Three garden-tool brands want a small robotic lawn mower with its charging dock, to sell under their own badges. That makes about 20,000 a year. It's for people with up to 300 m² of lawn who don't want to think about mowing. A buried boundary wire, the usual 0.75 mm² cable, marks the edge. It has to cut 180 mm wide, with the height set by hand, at least from 30 to 50 mm in four steps or more. It should run 1.5 hours on a charge, go home by itself when it's low or it rains, and climb 35% in wet grass.

The brands have already agreed the rating plate: 25.2 V, 110 W, IP44. Keep the mower within 530 mm long, 380 wide, 240 high and 8 kg, because one person carries it in one hand. EN 50636-2-107 applies. There must be a stop on top that anybody can hit, and it has to survive a 100 N slap. When it's hit, or the mower is lifted, the motors lose power and the blades stand still within 2 s. It will run into trees and toys all day, so it has to notice and turn away. Docking must work when it comes in 15 mm off centre, and whatever sticks out of the dock takes a 40 N push downwards. Owners change blades and battery themselves with a screwdriver or hex key.

We have presses for sheet metal, a machine shop, a weld bay, injection moulding and an assembly line. Around us there are founders, extruders, spring makers, rubber and foam shops, sinterers, heading shops, board assemblers and the motor catalogues. Use whichever suits.

---

**What the lawn asks**

At the 8 kg limit the mower weighs 78 N. On a 35% slope (19.3°), with rolling drag taken as 15% of the load on the ground, it needs 78 × (0.33 + 0.14) = 37 N. On an 88 mm wheel radius, shared by two wheels, that is 1.6 N m each.

At 0.42 m/s a 180 mm cut covers 272 m² an hour. Random passes overlap, so I count on a third of that, about 90 m² an hour. 300 m² then takes a little over three hours, or two to three charges.

A bump at that speed carries ½ × 8 × 0.42² = 0.7 J.

**Two driven wheels, two casters**

Two rear wheels drive and steer, and two casters carry the nose. Driving all four wheels would grip better, but two more gearmotors at 0.62 kg and two more wheels at about 0.25 kg, less 0.2 kg of casters, take an estimated 7.0 kg to 8.5 kg. That is over the limit, and four fixed wheels also scrub the turf when they turn.

The gearmotors lie across the body on the wheel axis, and the terminals at their rear ends stay 32 mm apart. The cutter sits 132 mm ahead of the axle, between wheels and casters, so a bump under either end moves it only part of the way. The battery goes behind the gearmotors, to keep weight on the driven wheels.

**A sealed tub under a loose shell**

The outer skin has to move to feel a bump, and it carries keys, a stop and charging contacts. Sealing that skin would mean sealing every one of those. Instead, a closed tub and lid hold the motors, battery and main electronics, and the shell floats above them. A 3 mm silicone cord lies in a 2.3 mm groove under the lid, squeezed by 23% with 14 screws. Shafts run in lip seals, and the casters turn in closed turrets outside the sealed room.

Four rubber buffers let the shell move 5 mm forward, back and to each side. A magnet in the shell moves over a linear Hall sensor under the lid. A separate sprung front bumper would feel only the nose. The buffers give about 20 N at full travel, an estimate to be tested, so they absorb only 20 × 5 / 2 = 50 mJ. The rest goes into hard stops between shell, bumper and tub.

**Swinging blades on a disc**

A rigid 180 mm bar hits a stone with its whole inertia. Three 2.4 g blades that swing on pins give way instead. At 2,800 rpm each pulls on its pin with 0.0024 × 0.073 × 293² = 15 N, so a lost blade leaves only a small imbalance on the motor's two 608 bearings. The brushless motor drives the disc directly: 0.15 N m × 293 rad/s = 44 W at the shaft.

**Height in a quarter turn**

The motor hangs in a cup with three lugs, which run in helical slots in a fixed drum. A fine thread of 3 mm pitch would need ten turns for 30 mm and would wind up the motor cable. A knob on top would need another sealed passage through lid and shell. With a 120 mm lead, 90° gives 30 mm: 25 to 55 mm of cutting height in five clicks.

So steep a slot, about 25°, does not hold itself. The 9 N of hanging weight gives 9 × 0.12 / 2π = 0.17 N m, and the motor adds up to 0.2, together some 0.4. A leaf spring in flutes holds about 0.9 N m against that 0.4. By hand one overcomes the spring, about 0.4 N m of seal drag and, going up, the weight: at most 1.5 N m, or some 7 N at each of two paddles.

The paddles stand on the blade guard, outside the 90 mm blade radius. The guard is screwed to the cup, so its rim stays 4 mm below the blades at every height.

**From gearmotor to grass**

A 42 mm planetary gearmotor, 130:1 and 46 rpm, is rated 3 N m against the 1.6 needed; current limiting caps it at 6. One wheel pulling alone on the slope needs 3.3 N m, above the rating but below the cap. At 6 N m the three keys between hub and wheel take 6 / (3 × 0.0166) = 120 N each, on 2.8 × 4 mm: 11 MPa in polypropylene.

The wheel's middle is 25 mm from the gearbox face. With the mower's whole weight on the two rear wheels, that loads the gearbox bearings with 39 N × 25 mm, or 1 N m.

**Stop and lift**

The bar on top sits on a rocker hinged 65 mm ahead, so a hit at either end still presses it down level. The switch opens after 1.1 mm of the 3 mm stroke and cuts the relay coil directly, without the processor. Then the bar lands on three ridges at each side, so the switch never takes the slap.

When the nose is lifted, the casters drop 10 mm and magnets on their stems leave two Hall switches. Lifted by the tail handle, the casters stay loaded, and the tilt sensor alone catches it too late.

**Finding the dock**

Two guides leave the bumper about 19 mm each way. The contacts are leaf pairs 42 mm wide that pinch a spear-shaped prong, so the prong's centre stays on the leaf over all that play. Flat pads would depend on the wheels to keep pushing.

A 40 N push near a prong's tip acts 63 mm from the head's wall: 2,520 N mm on an 8 × 2 mm section (5.3 mm³) is 473 MPa. That suits hard spring stainless, not soft strip. The boundary wire ends under two binding posts at the back.

**Power and leads**

Seven cells in series give 25.2 V. One string of 2.2 Ah holds 55 Wh, or 37 W over 1.5 hours, less than the cutter's shaft alone. Two strings hold 111 Wh, or 74 W. The motors add up to 30 + 30 + 50 = 110 W.

The cutter's leads rise through the middle of the drum with slack for the quarter turn. The shell's leads plug into two sealed sockets in the lid and lie in loops, so the shell can be held above while they are connected.

**Twenty thousand a year**

That volume carries injection moulds. Shell, stop bar and dock head are ASA, for the sun. Tub, lid and bumper are PC-ABS, for knocks. Motor mounts, drum, cup, disc and caster forks are PA6-GF30, for stiffness. Wheels, blade guard and dock plate are PP. Most walls lean 1°, most bosses 0.6°.

One hub serves both wheels and the disc, so 60,000 a year are pressed and sintered with flat and notches in the die. Leaves, prongs and blades are stamped. Motors, pack, seals, buffers, switches and connectors are bought.

**Assembly and service**

Drives, drum, cutter and casters go into the tub, then boards and lid, then the finished shell. Wheels, disc, battery and hatch follow. Blades come off with a 2.5 mm hex key. The battery comes out by a strap behind a hatch with six cross-head screws.

**Check against the brief**

- Cut 180 mm: met, by 2 × 90 mm. Height 25 to 55 mm in five steps, for 30 to 50 in four: met.
- Size, at most 530 × 380 × 240 mm: met, 478 × 351 × 213 mm, or 516 × 355 × 213 mm with a skirt round wheels and tail. Mass: met on an estimate of 7.0 kg without the skirt, to be weighed with it. Carrying in one hand: the handle's grip and strength are to be tested.
- 25.2 V and 110 W: met. 1.5 hours: to be tested; the average draw must stay under 74 W.
- 300 m²: to be tested; it rests on the assumed overlap.
- 35% slope: torque met. Grip to be tested; with about eight tenths of the weight on the rear wheels uphill it needs a friction of nearly 0.5.
- Going home when low or in rain: to be tested. Two coils at the front follow the wire, and two electrodes behind the keypad sense rain.
- Power off: met at the stop, whose switch opens at 1.1 of 3 mm; its springs' force is still to be set. When lifted, to be tested, above all by the tail, where only the tilt sensor can tell. It must allow the slope's 19.3°, so the handle, 350 mm behind the casters, rises 350 × 0.33 = 116 mm first: missed. The handle needs a sprung grip with a switch, and the shell's tail a lift switch; both must open the relay's coil circuit. The grip's spring and travel, and a sealed way into the tub for the leads, have to be worked out.
- Blades still within 2 s: estimated at 1.5 s, to be tested, as are the foot and finger probes and the rest of EN 50636-2-107.
- 100 N slap: met in the middle, to be tested at one end. A single ridge a side, 1.6 mm wide under a 1.2 mm rib, would take 26 MPa when hit in the middle. A slap at one end can put twice that or more on one side; twice is 52 MPa, and ASA yields at about 45. So there are three ridges a side, with tops that slope 3 in 65 like the pressed bar. They take 50 / (3 × 1.6 × 1.2) = 9 MPa in the middle, and even four times the load makes 35 MPa.
- Docking 15 mm off centre: met; the leaves allow 42 / 2 = 21 mm. At the guides' full 19 mm a prong brushes the rib between the poles, and the floating shell gives way.
- 40 N on a prong: met for the prong itself, with 503 MPa for a push at its very tip; full-hard 301 yields at about 965. Its screwed end, 13 mm behind the wall's face, pushes up on the head's roof with 2,520 / 13 = 190 N; to be tested, as are the plug and binding posts that stick out behind.
- Bumps: met for fixed things taller than about 60 mm, at the nose and along the flanks ahead of the wheels, as 0.7 J far exceeds the buffers' 50 mJ; missed elsewhere. Toys light enough to slide are to be tested, and the hard stops' life has to be worked out. Close along the shell, the bumper's flanks would leave the wheel caps 4 mm outside them. They stand 10 mm further out, 351 mm over all, so a post met while driving forward touches the bumper before the wheel. But the wheels' sides are bare when the mower turns, and the handle stands 13 mm behind the tail. Hits there show only as a stalled wheel's current. The shell needs a skirt outside the wheels and round behind the handle, with 35 mm left for the hand: 478 + 35 + 3 = 516 mm long. With 5 mm of travel beside the caps it is 2 × (169.5 + 5 + 3) = 355 mm wide. How it is held, and how it clears the wheels, has to be worked out.
- IP44: to be tested for tub, keypad housing and dock. Left open, the keypad housing's drain and cable notches would let a 1 mm wire in and miss the first digit. So a mesh with 0.5 mm openings covers the drain, and grommets of 2.5 mm rubber sheet, slit to take the leads, fill the notches.
- Blades and battery changed by the owner: met, with hex key and screwdriver.
- Badges: not in the model yet; the hood's sunken panel leaves room.

Other trade-offs: the cut stops about 86 mm short of the bumper's flanks, and the gearbox supplier must confirm the bearing load. Still open is the lack of a mechanical wheel brake: with the power off on the slope, 78 × (0.33 - 0.14) × 0.088 / 2 = 0.65 N m turns each wheel back. If tests show that the gearbox's drag doesn't hold that, a brake must be added. Nothing is costed yet.

The grip and tail switches and the skirt are not yet in the model that follows. Both hold up its release. Toys under 60 mm still pass beneath the bumper: can you live with that?

design.py (build123d, millimetres) builds the pieces and their assembly, and ends with product, the parts list, where each made piece names the folder of its shop programs. Its other words: bodies: what moves as one, the first standing still; joins: how the copies of a body hold; joints: a tree, each at 0 in the pose drawn; holds_by: the pair that keeps a setting, or hand, or load; loose: taken away before the rest moves; lifted: off the floor for this move; stops: copies that meet at the end of a range; followers: pushed along until they touch; rolls: how it runs on the floor; springs: their two ends; cables: drawn only; order: each copy with the way it comes from, and how far; show: about six seconds of the product at work; along: threaded on before the wire is fixed; bends: pressed aside as the other moves; yearly: how many are made in a year; spec: the ratings, loads, sizes and flows of such a product; drives: what moves each axis. Part 1 of 4:

FILE: design.py
"""Boundary-wire lawn mower, 180 mm cut, parked in its dock.

X points forward, Y left, Z up; the origin lies on the ground under the middle of the rear axle.
Large pieces are built in that frame, repeated ones round their own axis.
"""
import math

from build123d import *


# ---- Mouldings
WALL = 3  # shell, tub, lid and dock head
THIN_WALL = 2.5  # shield and small housings
DRAFT, CORE_DRAFT, SHUT_OFF = 1, 0.6, 4  # walls; bosses, ribs and core pins; edges at which steel shuts on steel
BLEND, CREASE = WALL / 2, 38  # radius in the inside corners of walls that meet at more than this angle
GATE_ROOM = 1  # for what is left of a gate
BOSS, PILOT, CLEAR = 7.5, 2.8, 3.9  # for 3.5 tapping screws
SMALL_BOSS, SMALL_PILOT, SMALL_CLEAR = 6.2, 2.3, 3.2  # for 2.9 tapping screws
M4_CLEAR, INSERT_D, INSERT_L = 4.5, 5, 6  # M4 screws and their heat-set inserts
PCB, PCB_R = 1.6, 4
GASKET, GASKET_SET = 2, 1.3  # sponge gaskets, free and squeezed
FACE_GASKET, FACE_SET, FACE_HOLE = 0.5, 0.4, 4  # under the motors' faces: free, squeezed, screw holes

# ---- Shell
RIM_Z = 99  # seam between shell and bumper
NOSE_X, NOSE_R, FLANK_Y, CORNER_R = 363, 282, 164, 102  # plan at the seam
HULL = [(90, -0.3), (101, 0), (107, 5.5), (135, 10.5), (215, 55)]  # z, inset: rim, ledge, side wall, chamfer
HULL_BLENDS = [(2, 9), (3, 14)]  # row, radius
HULL_REACH = [0, 0, 0, 1, 16]  # the nose stands steeper than the flanks by this much
CROWN = [(-120, 178), (-60, 193.5), (0, 203.5), (60, 207), (120, 204), (180, 196), (240, 183.5), (300, 166), (360, 144), (420, 117)]  # x, z
SHOULDER = [(60, 184.5), (120, 185), (180, 181), (240, 173), (300, 160.5), (360, 143), (420, 120)]  # x, z
CROWN_R = 1200  # across
HOOD = [(100, 102, 13), (165, 105.5, 9.5), (230, 107, 6), (295, 106, 2.5), (380, 104, 2)]  # x, half width, fall of the bevel along its edge
HOOD_BEVEL, HOOD_LEAN = 15, 25
HOOD_CORNER, HOOD_TONGUE = ((283, 106, 164), 50, 25), ((322, 73, 156), 83, 25)  # point, heading and lean of the steps at its front
HOOD_PANEL = (305, 55, 1)  # front, half width and depth of the sunken panel
NICK = ((263, 121), 42, 22)  # middle, heading and length of the nick in each shoulder
SCOOP = [((123, 149, 110), (0.04, -1, -0.19)), ((219, 153, 108), (0.7, -0.5, -0.5)), ((0, 158.5, 106.5), (0, -0.3, -1))]  # back, front and sill of the side scoop
FENDER = [(-60, 184, 175), (-10, 193, 183), (40, 197, 187), (90, 196.5, 182.5), (140, 192.5, 171), (190, 185, 154)]  # x, z of the crease, z of the edge
FENDER_Y, FENDER_CREASE_Y, FENDER_BACK = 166, 121, ((-28, 120, 190), 168, 10)
PROW = [(50, 222), (71, 184), (95, 136), (110, 86)]  # x, z of the fender's front edge
PROW_RUN = (53, -43, 4)  # its front facet runs this way
ARCH = [(105, 80), (103, 99), (90, 137), (67, 178.5), (22, 182), (-34, 176.5), (-55, 80)]  # x, z
ARCH_Y, ARCH_WALL = 115, ((-50, 112.5), (51, 112.5), 131)  # the arch's inner wall: ends and lower edge
DECK = [((0, 106, 200), 90, 20), ((0, 110, 180), 90, 1), ((-64, 0, 193), 174, 32), ((-58, 72, 192), 132, 14), ((-86, 0, 150), 180, 1), ((-72, 78, 150), 140, 1)]
GROOVE = [(-90, 76, 4), (-40, 72, 6), (10, 70, 8), (60, 69, 9.5), (110, 68, 7.5), (160, 66, 1), (210, 64, -7)]  # x, y, depth
TAIL_X, TAIL_Y, TAIL_R, TAIL_Z = -99, 113, 58, 164
SLOT_Y, SLOT_Z = 62, (113, 127)  # nose slot: half width, bottom and top
BUMPER_Z, BUMPER_BACK, BUMPER_PROUD = 62, 104, 1.5
BUMPER_SPREAD = 10  # its flanks stand out by this much more, past the wheel caps
TOWER_Z, TOWER_D = 134, 14
BUMPER_SCREWS = [(x, side * y, z) for x, y, z in ((140, 123, 160), (240, 130, 148), (320, 80, TOWER_Z)) for side in (-1, 1)]  # tips of the towers
POSTS, POST_D, POST_H = [(62, 117.5), (205, 117.5)], 15, 30  # rubber posts that carry the shell
FLOAT = 5  # the shell gives this far at a bump
FLOAT_STOPS = [(140, 110.3, 90), (240, 117.5, 90), (307.7, 80, 0), (-91.2, 23, 180)]  # tip and heading of the tub's ears, which the bumper's towers and the tail meet

# ---- Keypad, stop bar, rain sensor
KEYPAD_X, KEYPAD_L, KEYPAD_W, KEYPAD_Z, KEYPAD_TILT, FILM = 28, 49, 99, 203.4, 2.5, 0.5
KEYS, KEY_D, KEY_GAP, FILM_R = [(-12, -34), (-12, 0), (-12, 34)], 12, 0.4, 3  # from the keypad's middle
LAMPS, LAMP_D = [(7, -22), (7, 0), (7, 22)], 6
MAT_Z, MAT, KEY_BOARD = 200.2, 1.2, (42, 86)  # the keymat lies under the shell, the board under it
KEY_WEB, MAT_BEAD = (1.3, 0.45), (1, 0.3)  # width and height of the web round a key, and of the sealing bead
KEY_SWITCH_H, KEY_PLAY, LAMP_ROOM = 2.5, 0.3, 2.2  # tactile switches PTS810, the free travel over them, and the hollow over a lamp
KEY_PINS, KEY_SCREWS = [(13, -36), (13, 36)], [(-14, 48.5), (14, 48.5)]
KEY_COVER_Z, KEY_NOTCH_Z = 183.5, 187
KEY_NOTCHES = {-1: (40, [(-16.8, 3), (-11.2, 2), (13.4, 1.2), (14.6, 1.2)]), 1: (12, [(-0.7, 1.2), (0.7, 1.2)])}  # behind and ahead: width, then y and diameter of the leads
LEAD_DROP, MESH = 5, (10, 0.3)  # the leads run that far under the board; diameter and thickness of the drain's mesh
STOP_X, STOP_L, STOP_Y, STOP_Z = 85, 39, 66, 205.5  # the saddle
STOP_BLOCK, STOP_TOP = (35, 86), 212.5  # its raised middle
STOP_FOOT, STOP_FLOOR, STOP_GAP, STOP_TRAVEL, STOP_WALL = 197, 191, 1, 3, 2.2  # the skirt stays clear of the well's floor
STOP_POST_Y, STOP_RIB_X, STOP_REST_Y, STOP_DRAIN, STOP_DRAIN_Y = 29, 8.5, 18, (30, 22), 51
ROCKER_Z, ROCKER_Y, ROCKER_RIB, ROCKER_NOTCH = 186, 34.3, 5, (20, 24)  # the plate under the shell on which the bar hinges: top, half width, ribs, room for the switch
PIVOT_X, PIVOT_D, PIVOT_PLAY, CRADLE_Y, CRADLE_SCREW = 150, 4, 0.3, 38.5, 5  # its two pins and their cradles
STOP_SWITCH_BODY, PLUNGER_D, PLUNGER_H, PLUNGER_TRAVEL, PLUNGER_GAP = (5.3, 13.3, 7), 2.2, 3.7, 3.3, 0.3  # it opens after 0.8, so after 1.1 of the bar's 3
ELECTRODES, ELECTRODE_Z = [(-35, -5), (-35, 5)], 199.2
ELECTRODE_PROFILE = [(0, -12), (1.2, -12), (1.5, -11.6), (1.5, 0), (2.6, 0), (2.6, 0.7), (2, 1.4), (1, 1.8), (0, 1.9)]  # r, z

# ---- Charging contacts
PRONG_Y, PRONG_Z, PRONG_W, PRONG_T, PRONG_X = 24.5, 119, 8, 2, (329, 414)
PRONG_BLADE, PRONG_R = [(0, 4.4), (28, 13), (36, 13), (40, PRONG_W)], 2  # from the tip, width; corners
TRAY_X, TRAY_BAR, TRAY_SCREW = 315.5, 9, (325, 57)  # back and height of the bar that carries the contacts
TRAY_H, TRAY_SIDE, TRAY_DIVIDER = 22, (343, 50), 348  # height of the ribs in the slot; ends of the outer two and of the pointed middle one
CONTACT_RUNS, CONTACT_T, CONTACT_W, CONTACT_R = [(10.7, 58), (2.5, 58), (17.5, -64), (12, 0)], 0.3, 42, 1  # straight, bend; as wide as the dock's guides leave play
CONTACT_HOLE, CONTACT_SCREW_Y = 4, 11

# ---- Tub, lid, battery
TUB_X, TUB_Y, TUB_R, TUB_TOP = (-80, 298), 100, (48, 30), 122  # at the rim; rear and front
SUMP_Z, DECK_Z, STEP_X = 47, 90, 32  # undersides behind and ahead of the step
FLANGE_W, FLANGE_T, CORD, CORD_INSET = 5, 4, 3, -0.2
FLANGE_BEAD, GUSSET_X, GUSSET_Z = (3.4, 2), 7, 96  # width and height of the chamfer under the seal's groove; ribs under the posts' ears
HANDLE_X, HANDLE, HANDLE_Z, CHEEK_X, CHEEK_Y = -107, (12, 95), (70, 88), -90, 46  # carrying handle under the tail
LID_SCREWS = [(-86.5, 35), (-66, 94.6), (40, 106.5), (112, 106.5), (184, 106.5), (256, 106.5), (304.5, 40)]
LID_Z, DOME_R, DOME_Z = 153, (78, 68), 172
HUMP_X, HUMP_Y, HUMP_Z = (-69.5, 110), 70, 166  # room for the plugs of the main board
LID_GUIDES = [((-20, 106.2), (20, 106.2)), ((152, 106.2), (174, 106.2)), ((-86.2, -15), (-86.2, 15)), ((304.2, -15), (304.2, 15))]
KEY_SOCKET_AT, CHARGE_SOCKET_AT = (-15, -81.5), (228, 40)  # the shell's two cables plug into the lid
KEY_SOCKET, CHARGE_SOCKET = (12, 16, 20, 10), (8, 10, 13, 8)  # M12 and M8 to IEC 61076-2: plug's thread, thread in the lid, flange, length
KEY_ELBOW, CHARGE_ELBOW = (14.5, 12, 31), (10, 9, 22)  # their plugs: diameter, height of the bend over the socket, arm
VENT, VENT_HOLE, VENT_D = (-45, -45, HUMP_Z), 8, 16  # over the buzzer
COLLAR_T, COLLAR_H = 2, 5  # collars keep the water that runs over the lid out of the vent and the bump magnet's well
BAY_X, BAY, BAY_R, BAY_TOP, BAY_SEAL = -46.5, (40, 133), 5, 120, 3
HATCH, HATCH_T = (52, 142), 4
HATCH_SCREWS = [(x, y) for x in (-27.8, 27.8) for y in (-50, 0, 50)]  # from the bay's middle
CELL_D, CELL_L, CELL_PITCH, PACK_H, PACK_Z = 18.4, 65, 18.6, 70, 48  # 18650 cells, 7S2P
PACK_PLUG, PACK_PLUG_Y, PACK_PLUG_EAR, PACK_PLUG_Z, PACK_SLOT = (16, 8), 59.3, 12.5, 131, (18, 10)  # the pack plugs in through the bay's roof
PACK_PINS, PACK_PIN_D = [(-4, 0), (0, 0), (4, 0)], 2  # plus, thermistor, minus
PACK_LEAD_IN, STRAP_X, STRAP = 0.7, 9, (12, 90, 0.5)  # chamfers of the pack's socket and of the shroud; the strap that pulls the pack out
BATTERY_PAD, BATTERY_PAD_R = (32, 90, 3), 4
SWITCH_AT, SWITCH_HOLE, SWITCH_SEAL = (-46, 81, 76), (19.2, 12.9), 0.5  # main switch, facing down
SWITCH_NOOK = (-33, 69.7)  # it lies in the tub's left rear corner, 105 from the blades: front and inner wall
CLIPS, CLIP_Z = [(62, 88), (165, 88)], 110

# ---- Boards: middle, size, height of the underside and screws
MAIN_AT, MAIN_BOARD, MAIN_Z = (-30, 0), (78, 108), 131
MAIN_SCREWS, PILLAR = [(-31, -48), (-31, 48), (0, -48), (0, 48)], (30, 0)  # from the board's middle
DRIVER_AT, DRIVER_BOARD, DRIVER_Z = (212, -63), (72, 46), 104
DRIVER_SCREWS, HEAT_PLATE, HEAT_PAD, HEAT_R = [(x, y) for x in (-15, 15) for y in (-18, 18)], (40, 56, 1.5), 0.5, 3
FRONT_BOARD, FRONT_Z, FRONT_SCREWS = (36, 180), 128, [(x, y) for x in (-12, 12) for y in (-44, 44)]  # over the casters

# ---- Plugs, from the middle of their boards
MAIN_PLUGS = {"battery": (-15.5, 47), "switch": (12, 47), "charge": (27, 47), "left motor": (33, 14), "right motor": (33, -14), "cutter": (33, -30),
              "cutter signal": (24, -48), "front": (-34, 24), "keypad": (-34, -14)}
DRIVER_PLUGS = {"supply": (-29, -10), "signal": (-29, 8), "phases": (29, -11), "halls": (29, 8)}
FRONT_PLUG, KEY_PLUGS = (-13, 22), {"main": (-10, -14), "rain": (-10, 14), "stop": (12, 0)}
DOCK_PLUGS = {"supply": (17, -24), "prongs": (-18, -24), "loop": (17, 24)}

# ---- Wheels and their drives
WHEEL_R, WHEEL_Y, WHEEL_W, TREAD_R, TEETH, TOOTH = 88, 149, 34, 72, 24, (9, 4.5)  # tooth: at root and tip
CAP_R, CAP_SEAT, SPOKES, SPOKE_TURN, WHEEL_TURN = 67.6, 8, 3, 102, -2
CAP_TABS, CAP_TAB, CAP_BARB, CAP_BORE = 6, (1.5, 10), 0.55, 67.8  # snap tabs: number, thickness and width, catch; the wheel's bore round the cap
GEAR_Y, GEAR_D, GEAR_L, CAN_L, GEAR_PCD = 124, 42, 46, 56, 35  # gearbox face
SHAFT_D, SHAFT_FLAT, SPIGOT_D, SEAL_W = 8, 7, 22, 7  # all three motors; lip seals 8 x 22 x 7
MOUNT, MOUNT_BOLTS, MOUNT_FLOOR, MOUNT_HOLE = (64, 55), (46, 38), 3.5, 47.6
MOUNT_R, MOUNT_GASKET, GASKET_HOLE = 7, (60, 55), 4.2
HUB_D, HUB_FLANGE, HUB_PCD, HUB_PILOT, HUB_T, HUB_BARREL = 16, 36, 27, 3, 4, 5
HUB_WEB, HUB_HOLE, HUB_NOTCH, WASHER_T = 2, 4.3, 6, 0.8  # the shaft's end bears on the web; three notches in the flange drive the wheel; washers ISO 7089 M4

# ---- Cutter and its height, set to 40 mm; the dock's plate lifts the casters by 6 and so the cutter by 3
CUTTER_X, BLADE_Z = 132, 43
BLADE, BLADE_EYE, BLADE_HOLE, BLADE_BEVEL, BLADES, BLADE_R = (35, 18, 0.6), 8.5, 6.5, 15, 3, 63
BLADE_SCREW_PROFILE = [(0, -3.4), (3.6, -3.4), (4.5, -2.4), (4.5, -1), (3.15, -1), (3.15, 0), (2, 0), (2, 8.4), (1.6, 8.8), (0, 8.8)]  # r, z
BLADE_SCREW_KEY, BLADE_SCREW_RUN_OUT = (2.5, 1.8), 1.4  # across flats and depth; plain shank under the shoulder
DISC_R, DISC_Z, DISC_DISH, DISC_BOSS = 74, 44, 4, 9
SHIELD_R, SHIELD_DROP, SHIELD_SCREW_R, SHIELD_BOSS = 97, 4, 27, 9  # the rim reaches that far below the blades
PADDLE_R, PADDLE_TURN, PADDLE_H = 118, 97, 20
TICK, POINTER = (1.2, 0.8), [(31, 0), (21, 3), (21, -3)]  # width and depth of the marks on the rim; their pointer under the tub
MOTOR_Z, MOTOR_D, MOTOR_L, MOTOR_PCD = 71, 57, 52, 40  # face of the cutter motor
CUP_R, CUP_TOP, LUG_Z, LUG_D, LUG_R, LUGS, LUG_TURN = 38.3, 129, 124, 6, 44, 3, 60
LEAD, HEIGHT_TURN, NOTCHES = 120, 45, 5  # mm a turn; 45 degrees each way give 25 to 55 mm
DRUM_R, DRUM_FLANGE_R, DRUM_TOP, DRUM_SCREW_R, DRUM_POST_R, RING_R = (38.6, 42.5), 55, 146, 49, 45.8, 52
GLAND_R, GLAND_H = 41.5, 4.2  # for the lip ring 75 x 83 x 4 round the cup
FREE_LIPS = (74.6, 84.6)  # inside and outside of that ring before it is fitted, so that its lips follow the cup through its side play
DETENT_RUNS, DETENT_T, DETENT_W, DETENT_R, DETENT_HEEL = [(17.5, -90), (34, -90), (2.1, 0)], 0.8, 12, 3.2, 51.5
DETENT_NECK, DETENT_NOSE = 2, (4, 1.2, 1.8)  # it narrows this far above the last bend; the nose's width, taper and tip

# ---- Casters
CASTER_X, CASTER_Y, CASTER_R, CASTER_W, TRAIL, DROP = 268, 80, 35, 24, 22, 10
FORK_TOP, FORK_Y, FORK_BOSS_Z, AXLE_D, AXLE_L = 82, 13, 74.5, 5, 36
BRACKET_Z, BRACKET_SCREWS, TURRET_TOP, STEM_TOP, STEM_R = (85, 105), [(-9, 22), (9, 22)], 123, 120, 3.9
STEM_CLIP, AXLE_CLIP = (7, 14, 0.9), (4, 9, 0.7)  # DIN 6799: groove, outside, thickness
MAGNET_D, MAGNET_H, WELL_Z, FEELER_Z, FEELER_D = 6, 3, 133.5, 138, 11

# ---- Dock
PLATE_H, PLATE_WALL, RAMP_L = 6, 3.5, 34
PLATE_GATE = 310  # the pad for its sprue, on a rib
PLATE = [(104, 128), (186, 210), (316, 214), (392, 128), (400, 104), (497, 104)]  # half of its outline
GUIDE_X, GUIDE_Y, GUIDE, GUIDE_Z, GUIDE_LEAN = 274, 201, (56, 16), 82, 5  # its back edge leans
STAKE_HOLES, GRIP_RIBS = [(205, 172), (345, 140)], (146, 12, 5)  # first, pitch and number of ribs
HEAD_X, HEAD_Y, HEAD_Z = (394, 482), 97, 128
HEAD_SHOULDER, HEAD_CORNER = (15, 23), (24, 17)  # chamfers
HEAD_BLENDS = (14, 4)  # along the shoulders, and on all other edges
TONGUE_X, TONGUE_Y, BACK_X, BACK_Y, BACK_Z = 378, 18, 488, 36, 74
PRONG_EYE, PRONG_INSERT = 5, (4, 4)  # from its back end; hole and length of its M3 insert
HEAD_SCREWS, HEAD_BOSS = [(392, 60), (484, 55)], 13  # short bosses at its foot
PANEL_X, PANEL, PANEL_R, LAMP_GAP = 445, (46, 88), 2, 0.2
DOCK_LAMPS = [(-6, 0, 16), (13, -9, 7), (13, 9, 7)]  # from the panel's middle; diameter
DOCK_BOARD, DOCK_BOARD_Z, DOCK_SCREWS = (52, 104), 112.4, [(x, y) for x in (-21, 21) for y in (-47, 47)]
SOCKET_Z, TERMINAL_Y, TERMINAL_Z = 55, 12, 30

# ---- Worked out from these
FLOOR_Z = DECK_Z + WALL
CASTER_Z = PLATE_H + CASTER_R
WALL_Y = TUB_Y - (TUB_TOP - WHEEL_R) * math.tan(math.radians(DRAFT))  # the tub's side at the axle
LID_FLANGE_Z = TUB_TOP + WALL
HUB_L = HUB_PILOT + HUB_T + HUB_BARREL  # on the shaft
PIVOT_Z = ROCKER_Z - THIN_WALL / 2
CRADLE_Z = PIVOT_Z - (PIVOT_D + PIVOT_PLAY) / 2
STOP_SWING = round(math.degrees(math.asin(STOP_TRAVEL / (PIVOT_X - STOP_X))), 2)
DISC_HUB_Z = DISC_Z + DISC_DISH + HUB_PILOT
CUP_Z = MOTOR_Z - WALL
WELL_D = FEELER_D + 2 * (FLOAT + 1.5)
KEY_BOARD_Z = MAT_Z - MAT - PCB
HATCH_Z = SUMP_Z - GASKET_SET
TRAY_Z = PRONG_Z + PRONG_T / 2  # its middle
SHIELD_Z, SHIELD_SEAT = BLADE_Z - SHIELD_DROP, CUP_Z - SHIELD_BOSS
WHEEL_SEAT = WHEEL_Y - GEAR_Y  # from the gearbox's face to the hub's flange
FORK_SIDE = [(-TRAIL - 9, CASTER_Z - 2), (-TRAIL - 4, CASTER_Z - 8), (-TRAIL + 6, CASTER_Z - 8), (13, FORK_TOP - 12), (12, FORK_TOP), (-14, FORK_TOP)]
STEM_GROOVE, AXLE_GROOVE = BRACKET_Z[1] + 1 + DROP, 2 * FORK_Y + 6.7
STEM_PROFILE = [(0, FORK_BOSS_Z), (3.5, FORK_BOSS_Z), (STEM_R, FORK_BOSS_Z + 0.8), (STEM_R, FORK_TOP), (6.5, FORK_TOP), (6.5, FORK_TOP + 2), (STEM_R, FORK_TOP + 2),
                (STEM_R, STEM_TOP), (MAGNET_D / 2 + 0.03, STEM_TOP), (MAGNET_D / 2 + 0.03, STEM_TOP - 1), (0, STEM_TOP - 1)]
AXLE_PROFILE = [(0, -1.8), (3.6, -1.8), (4, -1.4), (4, 0), (AXLE_D / 2, 0), (AXLE_D / 2, AXLE_L - 0.6), (AXLE_D / 2 - 0.4, AXLE_L), (0, AXLE_L)]
AXLE = Location((0, -GEAR_Y, WHEEL_R), (90, 0, 0))  # right gearbox face, Z outward
SIDE_WALL = Location((0, 0, WALL_Y - GEAR_Y), (DRAFT, 0, 0))  # the tub's side, seen from there
STOP_SWITCH_AT = Pos(STOP_X, 0, STOP_FLOOR)
KEYPAD = Location((KEYPAD_X, 0, KEYPAD_Z), (0, -KEYPAD_TILT, 0))
CONTACT_SCREWS = [Location((TRAY_X, side * PRONG_Y + y, TRAY_Z), (0, -90, 0)) for side in (-1, 1) for y in (-CONTACT_SCREW_Y, CONTACT_SCREW_Y)]  # Z backward


# ------------------------------------------------------------------ features

def slope(degrees):
    return math.tan(math.radians(degrees))


def both_sides(points):
    return [(x, side * y) for x, y in points for side in (-1, 1)]


def shifted(points, x, y=0):
    return [(x + a, y + b) for a, b in points]


def round_about(radius, count, start=0):
    return [(radius * math.cos(a := math.radians(start + k * 360 / count)), radius * math.sin(a)) for k in range(count)]


def block(x0, x1, y0, y1, z0, z1):
    return Solid.make_box(x1 - x0, y1 - y0, z1 - z0, Plane((x0, y0, z0)))


def turned(*profile):
    """A profile of (radius, z), revolved about Z."""
    return Solid.revolve(Face(Wire.make_polygon([(r, 0, z) for r, z in profile])), 360, Axis.Z)


def rod(d, z0, z1):
    return Solid.make_cylinder(d / 2, z1 - z0, Plane.XY.offset(z0))


def groove(d, z, wide):
    return rod(d + 4, z, z + wide).cut(rod(d, z, z + wide))


def boss(d, root, tip, draft=CORE_DRAFT):
    """A drafted boss or core pin, d across at its tip."""
    return turned((0, root), (d / 2 + abs(tip - root) * slope(draft), root), (d / 2, tip), (0, tip))


def pilot(d, mouth, end):
    """A cored screw hole with a lead-in."""
    lead = mouth + math.copysign(0.6, end - mouth)
    return turned((0, mouth), (d / 2 + 0.4, mouth), (d / 2, lead), (d / 2 - abs(end - lead) * slope(CORE_DRAFT), end), (0, end))


def rib(a, b, root, tip, thick=1.6):
    """A drafted rib from a to b, that thick at its tip."""
    a, b, grow = Vector(a), Vector(b), 2 * abs(tip - root) * slope(CORE_DRAFT)
    level = lambda z, more: Wire.make_rect((b - a).length + more, thick + more, Plane((a + b) / 2 + Vector(0, 0, z), x_dir=b - a, z_dir=(0, 0, 1)))
    return Solid.make_loft([level(root, grow), level(tip, 0)], ruled=True)


def rounded_plan(xs, half, radii, z, inset=0):
    """A rectangle with round corners, behind and ahead, centred on Y."""
    corners = [(xs[0] + radii[0], -1, radii[0], 180), (xs[1] - radii[1], -1, radii[1], 270), (xs[1] - radii[1], 1, radii[1], 0), (xs[0] + radii[0], 1, radii[0], 90)]
    arcs = [Edge.make_circle(r - inset, Plane((x, side * (half - r), z)), a, a + 90) for x, side, r, a in corners]
    return Wire([edge for a, b in zip(arcs, arcs[1:] + arcs[:1]) for edge in (a, Edge.make_line(a @ 1, b @ 0))])


def pad(size, r, root, tip, inset=0, draft=DRAFT):
    """A drafted block with round corners, of that size at its root."""
    plan = lambda z, more: rounded_plan((-size[0] / 2, size[0] / 2), size[1] / 2, (r, r), z, inset + more)
    return Solid.make_loft([plan(root, 0), plan(tip, abs(tip - root) * slope(draft))], ruled=True)


def tower(root, tip):
    """A hollow tower that a screw passes at its tip: its outside, and its core."""
    return boss(TOWER_D, root, tip, DRAFT), [boss(TOWER_D - 4.6, root - PLATE_WALL, tip - WALL, DRAFT), rod(CLEAR, tip - WALL, tip)]


def facet(point, heading, lean):
    """A flat face through a point: it looks toward heading, and leans back from upright."""
    a, b = math.radians(heading), math.radians(lean)
    return point, (math.cos(a) * math.cos(b), math.sin(a) * math.cos(b), math.sin(b))


def faceted(solid, facets, inset=0, sides=(1, -1)):
    """What is left of a solid behind the facets, and behind their mirror images."""
    for point, normal in facets:
        for side in sides if abs(Vector(normal).Y) > 1e-6 else (1,):
            p, n = (Vector(v.X, side * v.Y, v.Z) for v in (Vector(point), Vector(normal).normalized()))
            solid = solid.split(Plane(p - n * inset, z_dir=n), keep=Keep.BOTTOM)
    return solid


def creases(solid, hollow):
    """The sharp edges of a solid: its valleys if hollow, else its ridges."""
    sides, found = {}, ShapeList()
    for face in solid.faces():
        for edge in face.edges():
            sides.setdefault(edge, []).append(face)
    for edge, faces in sides.items():
        a, b = (face.normal_at(edge @ 0.5) for face in (faces[0], faces[-1]))
        if a.get_angle(b) > CREASE and (a.cross(b).dot(edge % 0.5) < 0) == hollow:
            found.append(edge)
    return found


def blended(form, where=None, radius=BLEND):
    """The outside of a moulding with its valleys rounded; where picks them by their middle."""
    return form.fillet(radius, [edge for edge in creases(form, True) if not where or where(edge @ 0.5)])


def blended_room(room, where=None, radius=BLEND):
    """The room in a moulding with its ridges rounded, which become the moulding's inside corners."""
    return room.fillet(radius, [edge for edge in creases(room, False) if not where or where(edge @ 0.5)])


def with_mirror(solid):
    return [solid, solid.mirror(Plane.XZ)]


def offset_line(points, by):
    """An open polyline, moved to its left."""
    ways = [(Vector(b) - Vector(a)).normalized() for a, b in zip(points, points[1:])]
    normals = [Vector(-way.Y, way.X) for way in (ways[0], *ways, ways[-1])]
    return [tuple(Vector(p) + (m + n) * (by / (1 + m.dot(n))))[:2] for p, m, n in zip(points, normals, normals[1:])]


def strip_section(runs, thick, radius):
    """The edge of a bent strip, from the origin along X: runs of (straight, bend), bends upward positive."""
    at, heading, edges = Vector(0, thick / 2), 0, ([], [])
    along = lambda a: Vector(math.cos(math.radians(a)), math.sin(math.radians(a)))
    for straight, bend in runs:
        end, arm = at + along(heading) * straight, math.copysign(radius + thick / 2, bend)
        centre = end + along(heading + 90) * arm
        for side, found in zip((-thick / 2, thick / 2), edges):
            found.append(Edge.make_line(at + along(heading + 90) * side, end + along(heading + 90) * side))
            if bend:
                found.append(Edge.make_three_point_arc(*[centre + along(heading + 90 + bend * k / 2) * (side - arm) for k in range(3)]))
        heading += bend
        at = centre - along(heading + 90) * arm
    return Face(Wire([*edges[0], *edges[1], Edge.make_line(edges[0][0] @ 0, edges[1][0] @ 0), Edge.make_line(edges[0][-1] @ 1, edges[1][-1] @ 1)]))


# ------------------------------------------------------------------ shell

def crown_z(x, y=0, rows=CROWN):
    a, b, c = sorted(rows, key=lambda row: abs(row[0] - x))[:3]
    spine = sum(p[1] * (x - q[0]) * (x - r[0]) / ((p[0] - q[0]) * (p[0] - r[0])) for p, q, r in ((a, b, c), (b, c, a), (c, a, b)))
    return spine - y * y / (2 * CROWN_R)


def crowned(rows, drop, half=200, foot=70):
    """All that lies under a crown, which is lofted through an arc at each row."""
    sections = []
    for x, z in rows:
        edge = z - drop - half ** 2 / (2 * CROWN_R)
        sides = Wire.make_polygon([(x, half, edge), (x, half, foot), (x, -half, foot), (x, -half, edge)], close=False)
        sections.append(Wire([Edge.make_three_point_arc((x, -half, edge), (x, 0, z - drop), (x, half, edge)), *sides.edges()]))
    return Solid.make_loft(sections)


def nose_plan(z, inset, back, reach=0, spread=0):
    """Straight flanks, with corners and nose as tangent arcs, closed at x = back."""
    centre_y, r, y = FLANK_Y + spread - CORNER_R, CORNER_R - inset, FLANK_Y + spread - inset
    turn = math.asin(centre_y / (NOSE_R - CORNER_R))
    centre_x = NOSE_X + reach - NOSE_R + (NOSE_R - CORNER_R) * math.cos(turn)
    corner = lambda side: [(centre_x + r * math.cos(a), side * (centre_y + r * math.sin(a)), z) for a in (math.pi / 2, 1, turn)]
    right, left = corner(-1), corner(1)[::-1]
    return Wire([Edge.make_line((back, -y, z), right[0]), Edge.make_three_point_arc(*right),
                 Edge.make_three_point_arc(right[2], (NOSE_X + reach - inset, 0, z), left[0]), Edge.make_three_point_arc(*left),
                 Edge.make_line(left[2], (back, y, z)), Edge.make_line((back, y, z), (back, -y, z))])


def nose_body(levels, back, spread=0):
    return Solid.make_loft([nose_plan(z, inset, back, 0, spread) for z, inset in levels], ruled=True)


def hood_form(inset):
    """The hood stands a step above the shoulders; the crown cuts its top."""
    sections = []
    for x, y, fall in HOOD:
        edge, crease = Vector(y, crown_z(x, y) - fall), Vector(y - HOOD_BEVEL, crown_z(x, y - HOOD_BEVEL))
        half = offset_line([edge + Vector(slope(HOOD_LEAN), -1) * 26, edge, edge + (crease - edge) * 5], inset)
        sections.append(Wire.make_polygon([(x, y, z) for y, z in half + [(-y, z) for y, z in half[::-1]]]))
    hood = Solid.make_loft(sections)
    corner = faceted(block(90, 400, -150, 150, 100, 260), [facet(*HOOD_CORNER)], inset)
    tongue = faceted(block(300, 400, -95, 95, 100, 260), [facet(*HOOD_TONGUE)], inset)
    return hood & corner.fuse(tongue)


def front_form(inset):
    """Hull, shoulders and hood, with a scoop in each flank."""
    hull = Solid.make_loft([nose_plan(z, more, 70, reach) for (z, more), reach in zip(offset_line(HULL, inset), HULL_REACH)], ruled=True)
    for row, radius in HULL_BLENDS:
        level = offset_line(HULL, inset)[row][0]
        crease = hull.edges().filter_by(lambda edge: abs(edge.center().Z - level) < 0.01 and edge.center().X > 80)
        hull = hull.fillet(radius, crease)
    scoop = faceted(block(90, 280, 125, 175, 100, 185), SCOOP[:2], -inset, sides=(1,))
    scoop = faceted(scoop, SCOOP[2:], -0.9 * inset, sides=(1,))
    return (hull & crowned(SHOULDER, 1.04 * inset).fuse(hood_form(inset))).cut(*with_mirror(scoop))


def rear_form(inset):
    """Fenders and rear deck, both cut by the bowed front facet."""
    foot, sections = HULL[0][0] - inset, []
    for x, crease, edge in FENDER:
        beyond = edge - 8 * (crease - edge) / (FENDER_Y - FENDER_CREASE_Y)
        half = [(180, foot), *offset_line([(FENDER_Y + 8, beyond), (FENDER_CREASE_Y, crease), (90, crease + 4)], inset)]
        sections.append(Wire.make_polygon([(x, y, z) for y, z in half + [(-y, z) for y, z in half[::-1]]]))
    fenders = faceted(Solid.make_loft(sections), [facet((0, FENDER_Y, RIM_Z), 90, DRAFT), facet(*FENDER_BACK)], inset)
    deck = faceted(block(-110, 185, -150, 150, foot, 212), [facet(*side) for side in DECK], inset)
    run = Vector(PROW_RUN)
    edge = [Vector(x - 1.7 * inset, FENDER_Y - 1, z) - run * 0.6 for x, z in PROW]
    edge.append(edge[-1] + Vector(2, 0, -20))
    ahead = Wire.make_polygon([edge[-1], edge[-1] + Vector(200, 0, 0), edge[0] + Vector(260, 0, 0), edge[0]], close=False)
    prow = Solid.extrude(Face(Wire([Edge.make_spline(edge), *ahead.edges()])), run * 3.6)
    return fenders.fuse(deck).cut(*with_mirror(prow))


def tail_form(inset):
    levels = [(HULL[0][0] - inset, inset - 1), (TAIL_Z - 10 - inset / 3, inset + 0.5), (TAIL_Z - inset, 8 + inset / 2)]
    return Solid.make_loft([rounded_plan((TAIL_X, 40), TAIL_Y, (TAIL_R, 20), z, more) for z, more in levels], ruled=True)


def shell_form(inset):
    """The shell as a solid: its outside at inset 0, the room in it at inset WALL."""
    form = front_form(inset).fuse(rear_form(inset)).fuse(tail_form(inset)) & crowned(CROWN, 1.03 * inset, 190, 60)
    vees = [(x, y, crown_z(x, y) - depth - 1.41 * inset) for x, y, depth in GROOVE]
    furrow = Solid.make_loft([Wire.make_polygon([(x, y, z), (x, y + 24, z + 24), (x, y - 24, z + 24)]) for x, y, z in vees])
    if not inset:
        furrow = furrow.fillet(BLEND, furrow.edges().sort_by(SortBy.LENGTH)[-3:].sort_by(Axis.Z)[:1])
    stop_well = pad((STOP_L + 2 * STOP_GAP, 2 * (STOP_Y + STOP_GAP)), 2, STOP_FLOOR - inset, STOP_TOP, -inset, -DRAFT).moved(Pos(STOP_X, 0))
    return form.cut(*with_mirror(furrow)).cut(stop_well)


def key_well(inset):
    """The film's recess at inset 0, the keymat's seat at inset WALL."""
    depth = inset / WALL
    floor = Location((KEYPAD_X, 0, KEYPAD_Z + depth * (MAT_Z - KEYPAD_Z)), (0, (depth - 1) * KEYPAD_TILT, 0))
    return pad((KEYPAD_L + 0.6, KEYPAD_W + 0.6), 3, 0, 9, -0.7 * inset, -8).moved(floor)


def arches():
    """The openings for the two wheels."""
    front, roof = ([(x, 100, z) for x, z in part] for part in (ARCH[1:4], ARCH[3:6]))
    rest = Wire.make_polygon([(x, 100, z) for x, z in (*ARCH[5:], *ARCH[:2])], close=False)
    arch = Solid.extrude(Face(Wire([Edge.make_three_point_arc(*front), Edge.make_three_point_arc(*roof), *rest.edges()])), (0, 200, 0))
    return with_mirror(faceted(arch, [facet((0, ARCH_Y, RIM_Z), -90, SHUT_OFF)], sides=(1,)))


def nose_slot(x0, x1):
    flare = Location((x0, 0, sum(SLOT_Z) / 2), (0, 90, 0))
    return pad((SLOT_Z[1] - SLOT_Z[0], 2 * SLOT_Y), 4, 0, x1 - x0, draft=-DRAFT).moved(flare)


def hood_panel():
    """A shallow panel, deepest at its front edge, that runs out toward the grooves."""
    front, half, depth = HOOD_PANEL
    rows = [(front - 36 * k, crown_z(front - 36 * k) - depth + 0.4 * k * k) for k in range(3, -2, -1)]
    outline = faceted(block(rows[0][0] + 5, front + 30, -80, 80, 150, 215), [facet((front, 0, crown_z(front) - depth), 0, -80), facet((front, half, crown_z(front, half)), 88, -50)])
    return outline.cut(crowned(rows, 0))


def cradle_slot():
    """The seat of one of the rocker's pins: open below, where a washer closes it."""
    r = (PIVOT_D + PIVOT_PLAY) / 2
    return (Location((0, 0, PIVOT_Z), (90, 0, 0)) * rod(2 * r, -BOSS, BOSS)).fuse(block(-r, r, -BOSS, BOSS, CRADLE_Z - 1, PIVOT_Z))


def make_shell():
    under_shoulder = lambda x, y: crown_z(x, y, SHOULDER) - 2
    with BuildPart() as shell:
        add(blended(shell_form(0), lambda at: at.Z > RIM_Z).cut(key_well(0)))
        room = shell_form(WALL).cut(*with_mirror(rib(*ARCH_WALL[:2], STOP_TOP, ARCH_WALL[2], 1.8)))
        add(blended_room(room, lambda at: at.Z > RIM_Z + WALL).cut(key_well(WALL)), mode=Mode.SUBTRACT)
        add([*arches(), block(-120, 400, -200, 200, 60, RIM_Z), nose_slot(NOSE_X - 30, NOSE_X + 10), hood_panel()], mode=Mode.SUBTRACT)
        (x, y), heading, length = NICK
        fall = crown_z(x + 1, y, SHOULDER) - crown_z(x, y, SHOULDER)
        on_shoulder = Plane((x, y, crown_z(x, y, SHOULDER)), z_dir=(-fall, y / CROWN_R, 1), x_dir=(1, 0, fall)).location * Rot(0, 0, -heading)
        nick = Solid.make_loft([Wire.make_rect(length - 8, 0.6, Plane.XY.offset(-1.1)), Wire.make_rect(length + 8, 4.6, Plane.XY.offset(1))])
        add(with_mirror(nick.moved(on_shoulder)), mode=Mode.SUBTRACT)

        bosses, holes = [], []
        mid_wall = front_form(WALL / 2) & crowned(CROWN, WALL / 2)
        for x, y, z in BUMPER_SCREWS:  # the bosses run up into the wall, the front pair into the hood's step
            bosses.append((Pos(x, y) * boss(BOSS, crown_z(x, y), z)) & mid_wall)
            holes.append(Pos(x, y) * pilot(PILOT, z, under_shoulder(x, y) - 1.5))
        for x, y in both_sides([TRAY_SCREW]):
            bosses.append(Pos(x, y) * boss(BOSS, crown_z(x, y) - 1.7, TOWER_Z))
            holes.append(Pos(x, y) * pilot(PILOT, TOWER_Z, crown_z(x, y) - 4))
        post_top = TUB_TOP + POST_H
        for (x, y), root in zip(both_sides(POSTS), 2 * [FENDER[2][1] - 1.5] + 2 * [under_shoulder(*POSTS[1])]):
            bosses.append(Pos(x, y) * boss(2 * INSERT_D, root, post_top))
            holes += [Pos(x, y) * rod(INSERT_D, post_top, post_top + INSERT_L), Pos(x, y) * pilot(4.2, post_top + INSERT_L, root - 2)]
        feeler = Pos(CASTER_X, 0) * boss(FEELER_D, crown_z(CASTER_X) + 2, FEELER_Z)  # carries the bump magnet, which hangs free in the lid's well
        bosses.append(feeler & crowned(CROWN, 2.2))
        holes += [Pos(CASTER_X, 0) * rod(MAGNET_D + 0.06, FEELER_Z, FEELER_Z + MAGNET_H), Pos(CASTER_X, 0) * pilot(4.6, FEELER_Z + MAGNET_H, crown_z(CASTER_X) - 5)]
        for x, y in shifted(both_sides(KEY_SCREWS), KEYPAD_X):
            bosses.append(Pos(x, y) * boss(SMALL_BOSS, MAT_Z + 1, KEY_COVER_Z))
            holes.append(Pos(x, y) * pilot(SMALL_PILOT, KEY_COVER_Z, MAT_Z - 1))
        bosses += [Pos(x, y) * boss(2.8, MAT_Z + 1, KEY_BOARD_Z - 1) for x, y in shifted(KEY_PINS, KEYPAD_X)]
        for spots, d in ((KEYS, KEY_D), (LAMPS, LAMP_D)):
            holes += [Pos(x, y) * boss(d + 0.5, STOP_TOP, MAT_Z - 1, DRAFT) for x, y in shifted(spots, KEYPAD_X)]
        for side in (-1, 1):
            bosses.append(Pos(STOP_X, side * STOP_POST_Y) * boss(11.5, STOP_FLOOR - 1, ROCKER_Z))  # the springs draw the rocker up against these
            holes += [Pos(STOP_X, side * STOP_POST_Y) * boss(8, ROCKER_Z - 1, STOP_FLOOR + 1), Pos(STOP_X, side * STOP_DRAIN_Y) * pad(STOP_DRAIN, 4, STOP_FLOOR + 1, STOP_FLOOR - WALL - 1, draft=0)]
            rest = STOP_FOOT - STOP_TRAVEL
            bosses += [Pos(STOP_X, side * STOP_REST_Y) * faceted(rib((x, -3), (x, 3), STOP_FLOOR - 1, rest + 0.5), [((0, 0, rest), (-STOP_TRAVEL, 0, PIVOT_X - STOP_X))])
                       for x in (-4, 0, 4)]  # the bar ends its stroke on these ridges, which slope as it does then
            bosses.append(STOP_SWITCH_AT * Pos(side * (STOP_SWITCH_BODY[0] / 2 + 0.9), 0) * rib((0, -6), (0, 6), -1, 4))  # seat of the stop switch
            cradle, roof = Pos(PIVOT_X, side * CRADLE_Y), crown_z(PIVOT_X + CRADLE_SCREW, CRADLE_Y) - 1.7
            bosses += [cradle * rib((-5.5, 0), (CRADLE_SCREW, 0), roof + 0.5, CRADLE_Z, 1.8), cradle * Pos(CRADLE_SCREW, 0) * boss(BOSS, roof, CRADLE_Z)]
            holes += [cradle * cradle_slot(), cradle * Pos(CRADLE_SCREW, 0) * pilot(PILOT, CRADLE_Z, roof - 1)]
        holes.append(STOP_SWITCH_AT * pad((3.4, 11), 1, 1, -WALL - 1))
        for x, y in ELECTRODES:
            bosses.append(Pos(x, y) * turned((0, ELECTRODE_Z), (3.2, ELECTRODE_Z), (3.6, ELECTRODE_Z - 2.4), (3.4, ELECTRODE_Z - 8), (0, ELECTRODE_Z - 8)))
            holes.append(Pos(x, y) * rod(2.8, ELECTRODE_Z - 9, ELECTRODE_Z + 1))  # the knurled pin is pressed in hot
        add(bosses)
        add(holes, mode=Mode.SUBTRACT)
    return shell.part


def make_bumper():
    ledge = RIM_Z - WALL
    with BuildPart() as bumper:
        add(nose_body([(BUMPER_Z, 0.6 - BUMPER_PROUD), (RIM_Z, -BUMPER_PROUD)], BUMPER_BACK - 5, BUMPER_SPREAD))
        add(nose_body([(BUMPER_Z - 1, WALL + 0.4 - BUMPER_PROUD), (ledge, WALL + 0.8 - BUMPER_PROUD)], 90, BUMPER_SPREAD), mode=Mode.SUBTRACT)
        add(nose_body([(ledge - 1, 8), (RIM_Z + 1, 7.8)], 90), mode=Mode.SUBTRACT)
        add(faceted(block(90, 110, -200, 200, 50, 110), [facet((BUMPER_BACK, 0, RIM_Z), 0, 3)]), mode=Mode.SUBTRACT)
        with BuildSketch(Plane.XY.offset(ledge)):  # lugs
            for x, y, _ in BUMPER_SCREWS:
                outward = math.copysign(90 if x < CASTER_X else 15, y)
                with Locations(Location((x, y), outward)):
                    Circle(TOWER_D / 2 + 2)
                    Rectangle(FLANK_Y - abs(y) - 4 if x < CASTER_X else 25, TOWER_D + 4, align=(Align.MIN, Align.CENTER))
        extrude(amount=WALL)
        for x, y, z in BUMPER_SCREWS:
            outside, core = tower(RIM_Z, z)
            with Locations((x, y)):
                add(outside)
                add(core, mode=Mode.SUBTRACT)
    return bumper.part


def stop_form(inset):
    saddle = faceted(pad((STOP_L, 2 * STOP_Y), 2.5 + inset / 2, STOP_FOOT - inset, STOP_Z - inset, inset), [facet((0, STOP_Y - 8, STOP_Z), 90, 48)], inset)
    bar = pad(STOP_BLOCK, 5, STOP_Z - inset - 1, STOP_TOP - inset, inset, draft=6)
    return saddle.fuse(bar if inset else bar.fillet(1.5, bar.edges().group_by(Axis.Z)[-1]))


def make_stop_bar():
    roof, pusher = STOP_TOP - STOP_WALL, STOP_FLOOR + STOP_SWITCH_BODY[2] + PLUNGER_H + PLUNGER_GAP
    with BuildPart() as bar:
        add(blended(stop_form(0), radius=STOP_WALL / 2))
        add(blended_room(stop_form(STOP_WALL), lambda at: at.Z > STOP_FOOT, STOP_WALL / 2), mode=Mode.SUBTRACT)
        with Locations((0, -STOP_POST_Y), (0, STOP_POST_Y)):  # posts, screwed to the rocker
            add(boss(6.7, roof, ROCKER_Z))
            add(pilot(SMALL_PILOT, ROCKER_Z, roof - 1), mode=Mode.SUBTRACT)
        add([rib((x, 3 - STOP_BLOCK[1] / 2), (x, STOP_BLOCK[1] / 2 - 3), roof, STOP_FOOT, 1.2) for x in (-STOP_RIB_X, STOP_RIB_X)])
        add([rib((-STOP_RIB_X, y), (STOP_RIB_X, y), roof, STOP_FOOT, 1.2) for y in (-STOP_REST_Y, STOP_REST_Y)])  # they take a slap down to the shell
        add([rib((-STOP_RIB_X, 0), (STOP_RIB_X, 0), roof, pusher, 1.2), rib((0, -3), (0, 3), roof, pusher, 1.2)])  # the cross presses the switch
    return bar.part


def make_stop_rocker():
    """Carries the stop bar round two pins, so that it sinks level wherever it is pressed. Crossed ribs keep it from twisting."""
    back, front, under = STOP_X - 6, PIVOT_X + CRADLE_SCREW + 1, ROCKER_Z - THIN_WALL
    with BuildPart() as rocker:
        with BuildSketch(Plane.XY.offset(ROCKER_Z)):
            with Locations(((back + front) / 2, 0)):
                RectangleRounded(front - back, 2 * ROCKER_Y, 1)
            with Locations((STOP_X, 0)):
                RectangleRounded(*ROCKER_NOTCH, 3, mode=Mode.SUBTRACT)
            with Locations(*both_sides([(STOP_X, STOP_POST_Y)])):
                Circle(SMALL_CLEAR / 2, mode=Mode.SUBTRACT)
        extrude(amount=-THIN_WALL)
        with BuildSketch(Plane.XZ):
            with Locations((PIVOT_X, PIVOT_Z)):
                Circle(PIVOT_D / 2)
        extrude(amount=CRADLE_Y + 3, both=True)
        corners = both_sides([(STOP_X + 5.5, STOP_POST_Y), (PIVOT_X - 4, STOP_POST_Y)])
        add([rib(corners[a], corners[b], under + 1, under - ROCKER_RIB) for a, b in ((0, 3), (1, 2))])
    return rocker.part


def make_stop_spring():
    with BuildPart() as spring:
        with BuildSketch():
            Circle(5)
            Circle(4.3, mode=Mode.SUBTRACT)
        extrude(amount=STOP_TOP - STOP_WALL - STOP_FLOOR)
    return spring.part


def make_keypad_film():
    with BuildPart() as film:
        with BuildSketch():
            RectangleRounded(KEYPAD_L, KEYPAD_W, FILM_R)
            for spots, d in ((KEYS, KEY_D), (LAMPS, LAMP_D)):
                with Locations(*spots):
                    Circle(d / 2 + KEY_GAP, mode=Mode.SUBTRACT)
        extrude(amount=FILM)
    return film.part


def make_keymat():
    """Three keys on thin webs over their switches and three lamp windows, on one sealing sheet."""
    with BuildPart() as mat:
        with BuildSketch(Plane.XY.offset(-MAT)):
            RectangleRounded(*KEY_BOARD, 3)
            with Locations(*KEY_PINS):
                Circle(1.25, mode=Mode.SUBTRACT)  # grips the shell's pins
        extrude(amount=MAT)
        with BuildSketch() as bead:
            RectangleRounded(*KEY_BOARD, 3)
            offset(amount=-MAT_BEAD[0], mode=Mode.SUBTRACT)
        extrude(bead.sketch, amount=MAT_BEAD[1])
        for spots, d, proud, room in ((KEYS, KEY_D, 1.6, KEY_SWITCH_H + KEY_PLAY), (LAMPS, LAMP_D, 0.8, LAMP_ROOM)):
            top = KEYPAD_Z + spots[0][0] * slope(KEYPAD_TILT) + FILM + proud - MAT_Z
            with Locations(*spots):
                add(turned((0, 0), (d / 2, 0), (d / 2 - 0.1, top - 0.7), (d / 2 - 0.9, top), (0, top)))
                add(boss(min(d - 2.4, 6.5), -MAT, room - MAT, 2), mode=Mode.SUBTRACT)
        with Locations(*KEYS):
            add(rod(KEY_D + 2 * KEY_WEB[0], -MAT, -KEY_WEB[1]), mode=Mode.SUBTRACT)
    return mat.part


def make_keypad_cover():
    with BuildPart() as cover:
        with BuildSketch(Plane.XY.offset(KEY_COVER_Z)):
            RectangleRounded(KEY_BOARD[0], 2 * KEY_SCREWS[0][1] + 9, 4)
            with Locations(*both_sides(KEY_SCREWS), (0, 0)):  # the middle hole drains it
                Circle(SMALL_CLEAR / 2, mode=Mode.SUBTRACT)
        extrude(amount=-THIN_WALL)
        add(pad(KEY_BOARD, 4, KEY_COVER_Z, KEY_BOARD_Z, 0.2))
        add(blended_room(pad(KEY_BOARD, 4, KEY_COVER_Z, KEY_BOARD_Z + 1, 2.4, -DRAFT), lambda at: at.Z < KEY_NOTCH_Z, THIN_WALL / 2), mode=Mode.SUBTRACT)
        for side, (wide, _) in KEY_NOTCHES.items():  # notches for the cables
            add(Pos(side * KEY_BOARD[0] / 2, 0) * pad((10, wide), 1, KEY_NOTCH_Z, KEY_BOARD_Z + 1, draft=-DRAFT), mode=Mode.SUBTRACT)
    return cover.part


def grommet(side):
    """Fills a notch in the keypad's cover round its leads, which go in through slits from the upper edge."""
    wide, leads = KEY_NOTCHES[side]
    with BuildPart() as rubber:
        with BuildSketch(Plane.YZ.offset(side * KEY_BOARD[0] / 2)):
            with Locations((0, (KEY_NOTCH_Z + KEY_BOARD_Z) / 2)):
                Rectangle(wide, KEY_BOARD_Z - KEY_NOTCH_Z)
            for y, d in leads:
                with Locations((y, KEY_BOARD_Z - LEAD_DROP)):
                    Circle(d / 2 + 0.3, mode=Mode.SUBTRACT)
        extrude(amount=-side * THIN_WALL)
    return rubber.part


def make_rear_grommet():
    return grommet(-1)


def make_front_grommet():
    return grommet(1)


def make_rain_electrode():
    with BuildPart() as electrode:
        add(turned(*ELECTRODE_PROFILE))
    return electrode.part


def make_contact_tray():
    """The black frame behind the nose slot: a bar for the contacts, a rib at each side and a pointed one between the poles."""
    (end, half), ear = TRAY_SIDE, TRAY_Z + THIN_WALL / 2
    with BuildPart() as tray:
        for way in (-1, 1):
            add(rib((TRAY_X + 1, -half), (TRAY_X + 1, half), TRAY_Z, TRAY_Z + way * TRAY_BAR / 2, 3))
            add([rib((TRAY_X - 1, y), (end, y), TRAY_Z, TRAY_Z + way * TRAY_H / 2, 1.8) for y in (-half, half)])
            divider = rib((TRAY_X - 1, 0), (TRAY_DIVIDER, 0), TRAY_Z, TRAY_Z + way * TRAY_H / 2, 2)
            add(faceted(divider, [((TRAY_DIVIDER, 0.5, TRAY_Z), (0.2, 1, way * slope(CORE_DRAFT)))]))
        with BuildSketch(Plane.XY.offset(ear)):
            for side in (-1, 1):
                with Locations((TRAY_SCREW[0], side * (half + TOWER_D / 2 + 1))):
                    RectangleRounded(TOWER_D + 3, TOWER_D + 2, 1)
        extrude(amount=-THIN_WALL)
        outside, core = tower(ear, TOWER_Z)
        with Locations(*both_sides([TRAY_SCREW])):
            add(outside)
            add(core, mode=Mode.SUBTRACT)
        with Locations(*CONTACT_SCREWS):
            add(boss(SMALL_BOSS, 0, -10.5))
            add(pilot(SMALL_PILOT, 0, -9.6), mode=Mode.SUBTRACT)
        add(block(TRAY_X - 2, TRAY_X, 2 - half, half - 2, TRAY_Z - TRAY_H, TRAY_Z + TRAY_H), mode=Mode.SUBTRACT)  # flat for the contacts' heels
    return tray.part


def make_charging_contact():
    """From its heel, along X. Two of them, heel on heel, pinch a prong, and their lips span the slot's height."""
    with BuildPart() as contact:
        with BuildSketch(Plane.XZ):
            add(strip_section(CONTACT_RUNS, CONTACT_T, CONTACT_R))
        extrude(amount=CONTACT_W / 2, both=True)
        with Locations(*[(CONTACT_HOLE, y, CONTACT_T) for y in (-CONTACT_SCREW_Y, CONTACT_SCREW_Y)]):
            Hole(SMALL_CLEAR / 2, CONTACT_T)
    return contact.part

# ------------------------------------------------------------------ chassis

def tub_body(z0, z1, inset0, inset1):
    return Solid.make_loft([rounded_plan(TUB_X, TUB_Y, TUB_R, z, inset) for z, inset in ((z0, inset0), (z1, inset1))], ruled=True)


def tub_form(inset):
    """Deep behind the step, for battery and gearmotors; shallow ahead, over cutter and casters; a nook for the main switch."""
    low, top = SUMP_Z + inset, TUB_TOP + inset
    form = tub_body(low, top, inset + (TUB_TOP - low) * slope(DRAFT), inset - inset * slope(DRAFT))
    step = faceted(block(0, 320, -120, 120, 30, DECK_Z + inset), [facet((STEP_X, 0, SUMP_Z), 180, 2)], -inset)
    nook = faceted(block(-100, 0, 50, 120, 30, SWITCH_AT[2] + inset), [facet((*SWITCH_NOOK, SUMP_Z), heading, CORE_DRAFT) for heading in (0, -90)], -inset, sides=(1,))
    return form.cut(step, nook)


def web(outline, y, thick):
    """An upright rib with that outline (x, z), that thick at the tub's rim and thinner below."""
    plate = Solid.extrude(Face(Wire.make_polygon([(x, y - thick, z) for x, z in outline])), (0, 2 * thick, 0))
    return faceted(plate, [facet((0, y + side * thick / 2, TUB_TOP), side * 90, -CORE_DRAFT) for side in (-1, 1)], sides=(1,))


def handle_core():
    core = Pos(HANDLE_X, 0) * pad(HANDLE, 4, HANDLE_Z[1], HANDLE_Z[0] + THIN_WALL, THIN_WALL)
    return core.fillet(1, core.edges().group_by(Axis.Z)[0])


def handle():
    """A hollow bar on two cheeks, with room for the fingers between it and the tub's back."""
    low, top = HANDLE_Z
    bar = Pos(HANDLE_X, 0) * pad(HANDLE, 4, top, low)
    cheek = web([(TUB_X[0] + 2.5, low - 8), (TUB_X[0] + 2, TUB_TOP), (CHEEK_X, TUB_TOP), (CHEEK_X - 1, top), (HANDLE_X + 2, top), (HANDLE_X + 2, low + 3)], CHEEK_Y, WALL + 0.4)
    return bar.fillet(3, bar.edges().group_by(Axis.Z)[0]).fuse(*with_mirror(cheek)).cut(handle_core(), Pos(HANDLE_X, 0) * rod(4, low, top))  # the hole drains it


def lid_lugs(root, tip):
    """A lug on the flange for each lid screw."""
    rim = rounded_plan(TUB_X, TUB_Y, TUB_R, 0)
    lugs = []
    for x, y in both_sides(LID_SCREWS):
        inward = rim.closest_points((x, y, 0))[0] - Vector(x, y)
        lugs.append(pad((BOSS + 3, BOSS + 0.6), BOSS / 2, root, tip).moved(Plane((x, y, 0), x_dir=inward, z_dir=(0, 0, 1)).location * Pos(1.2, 0)))
    return lugs
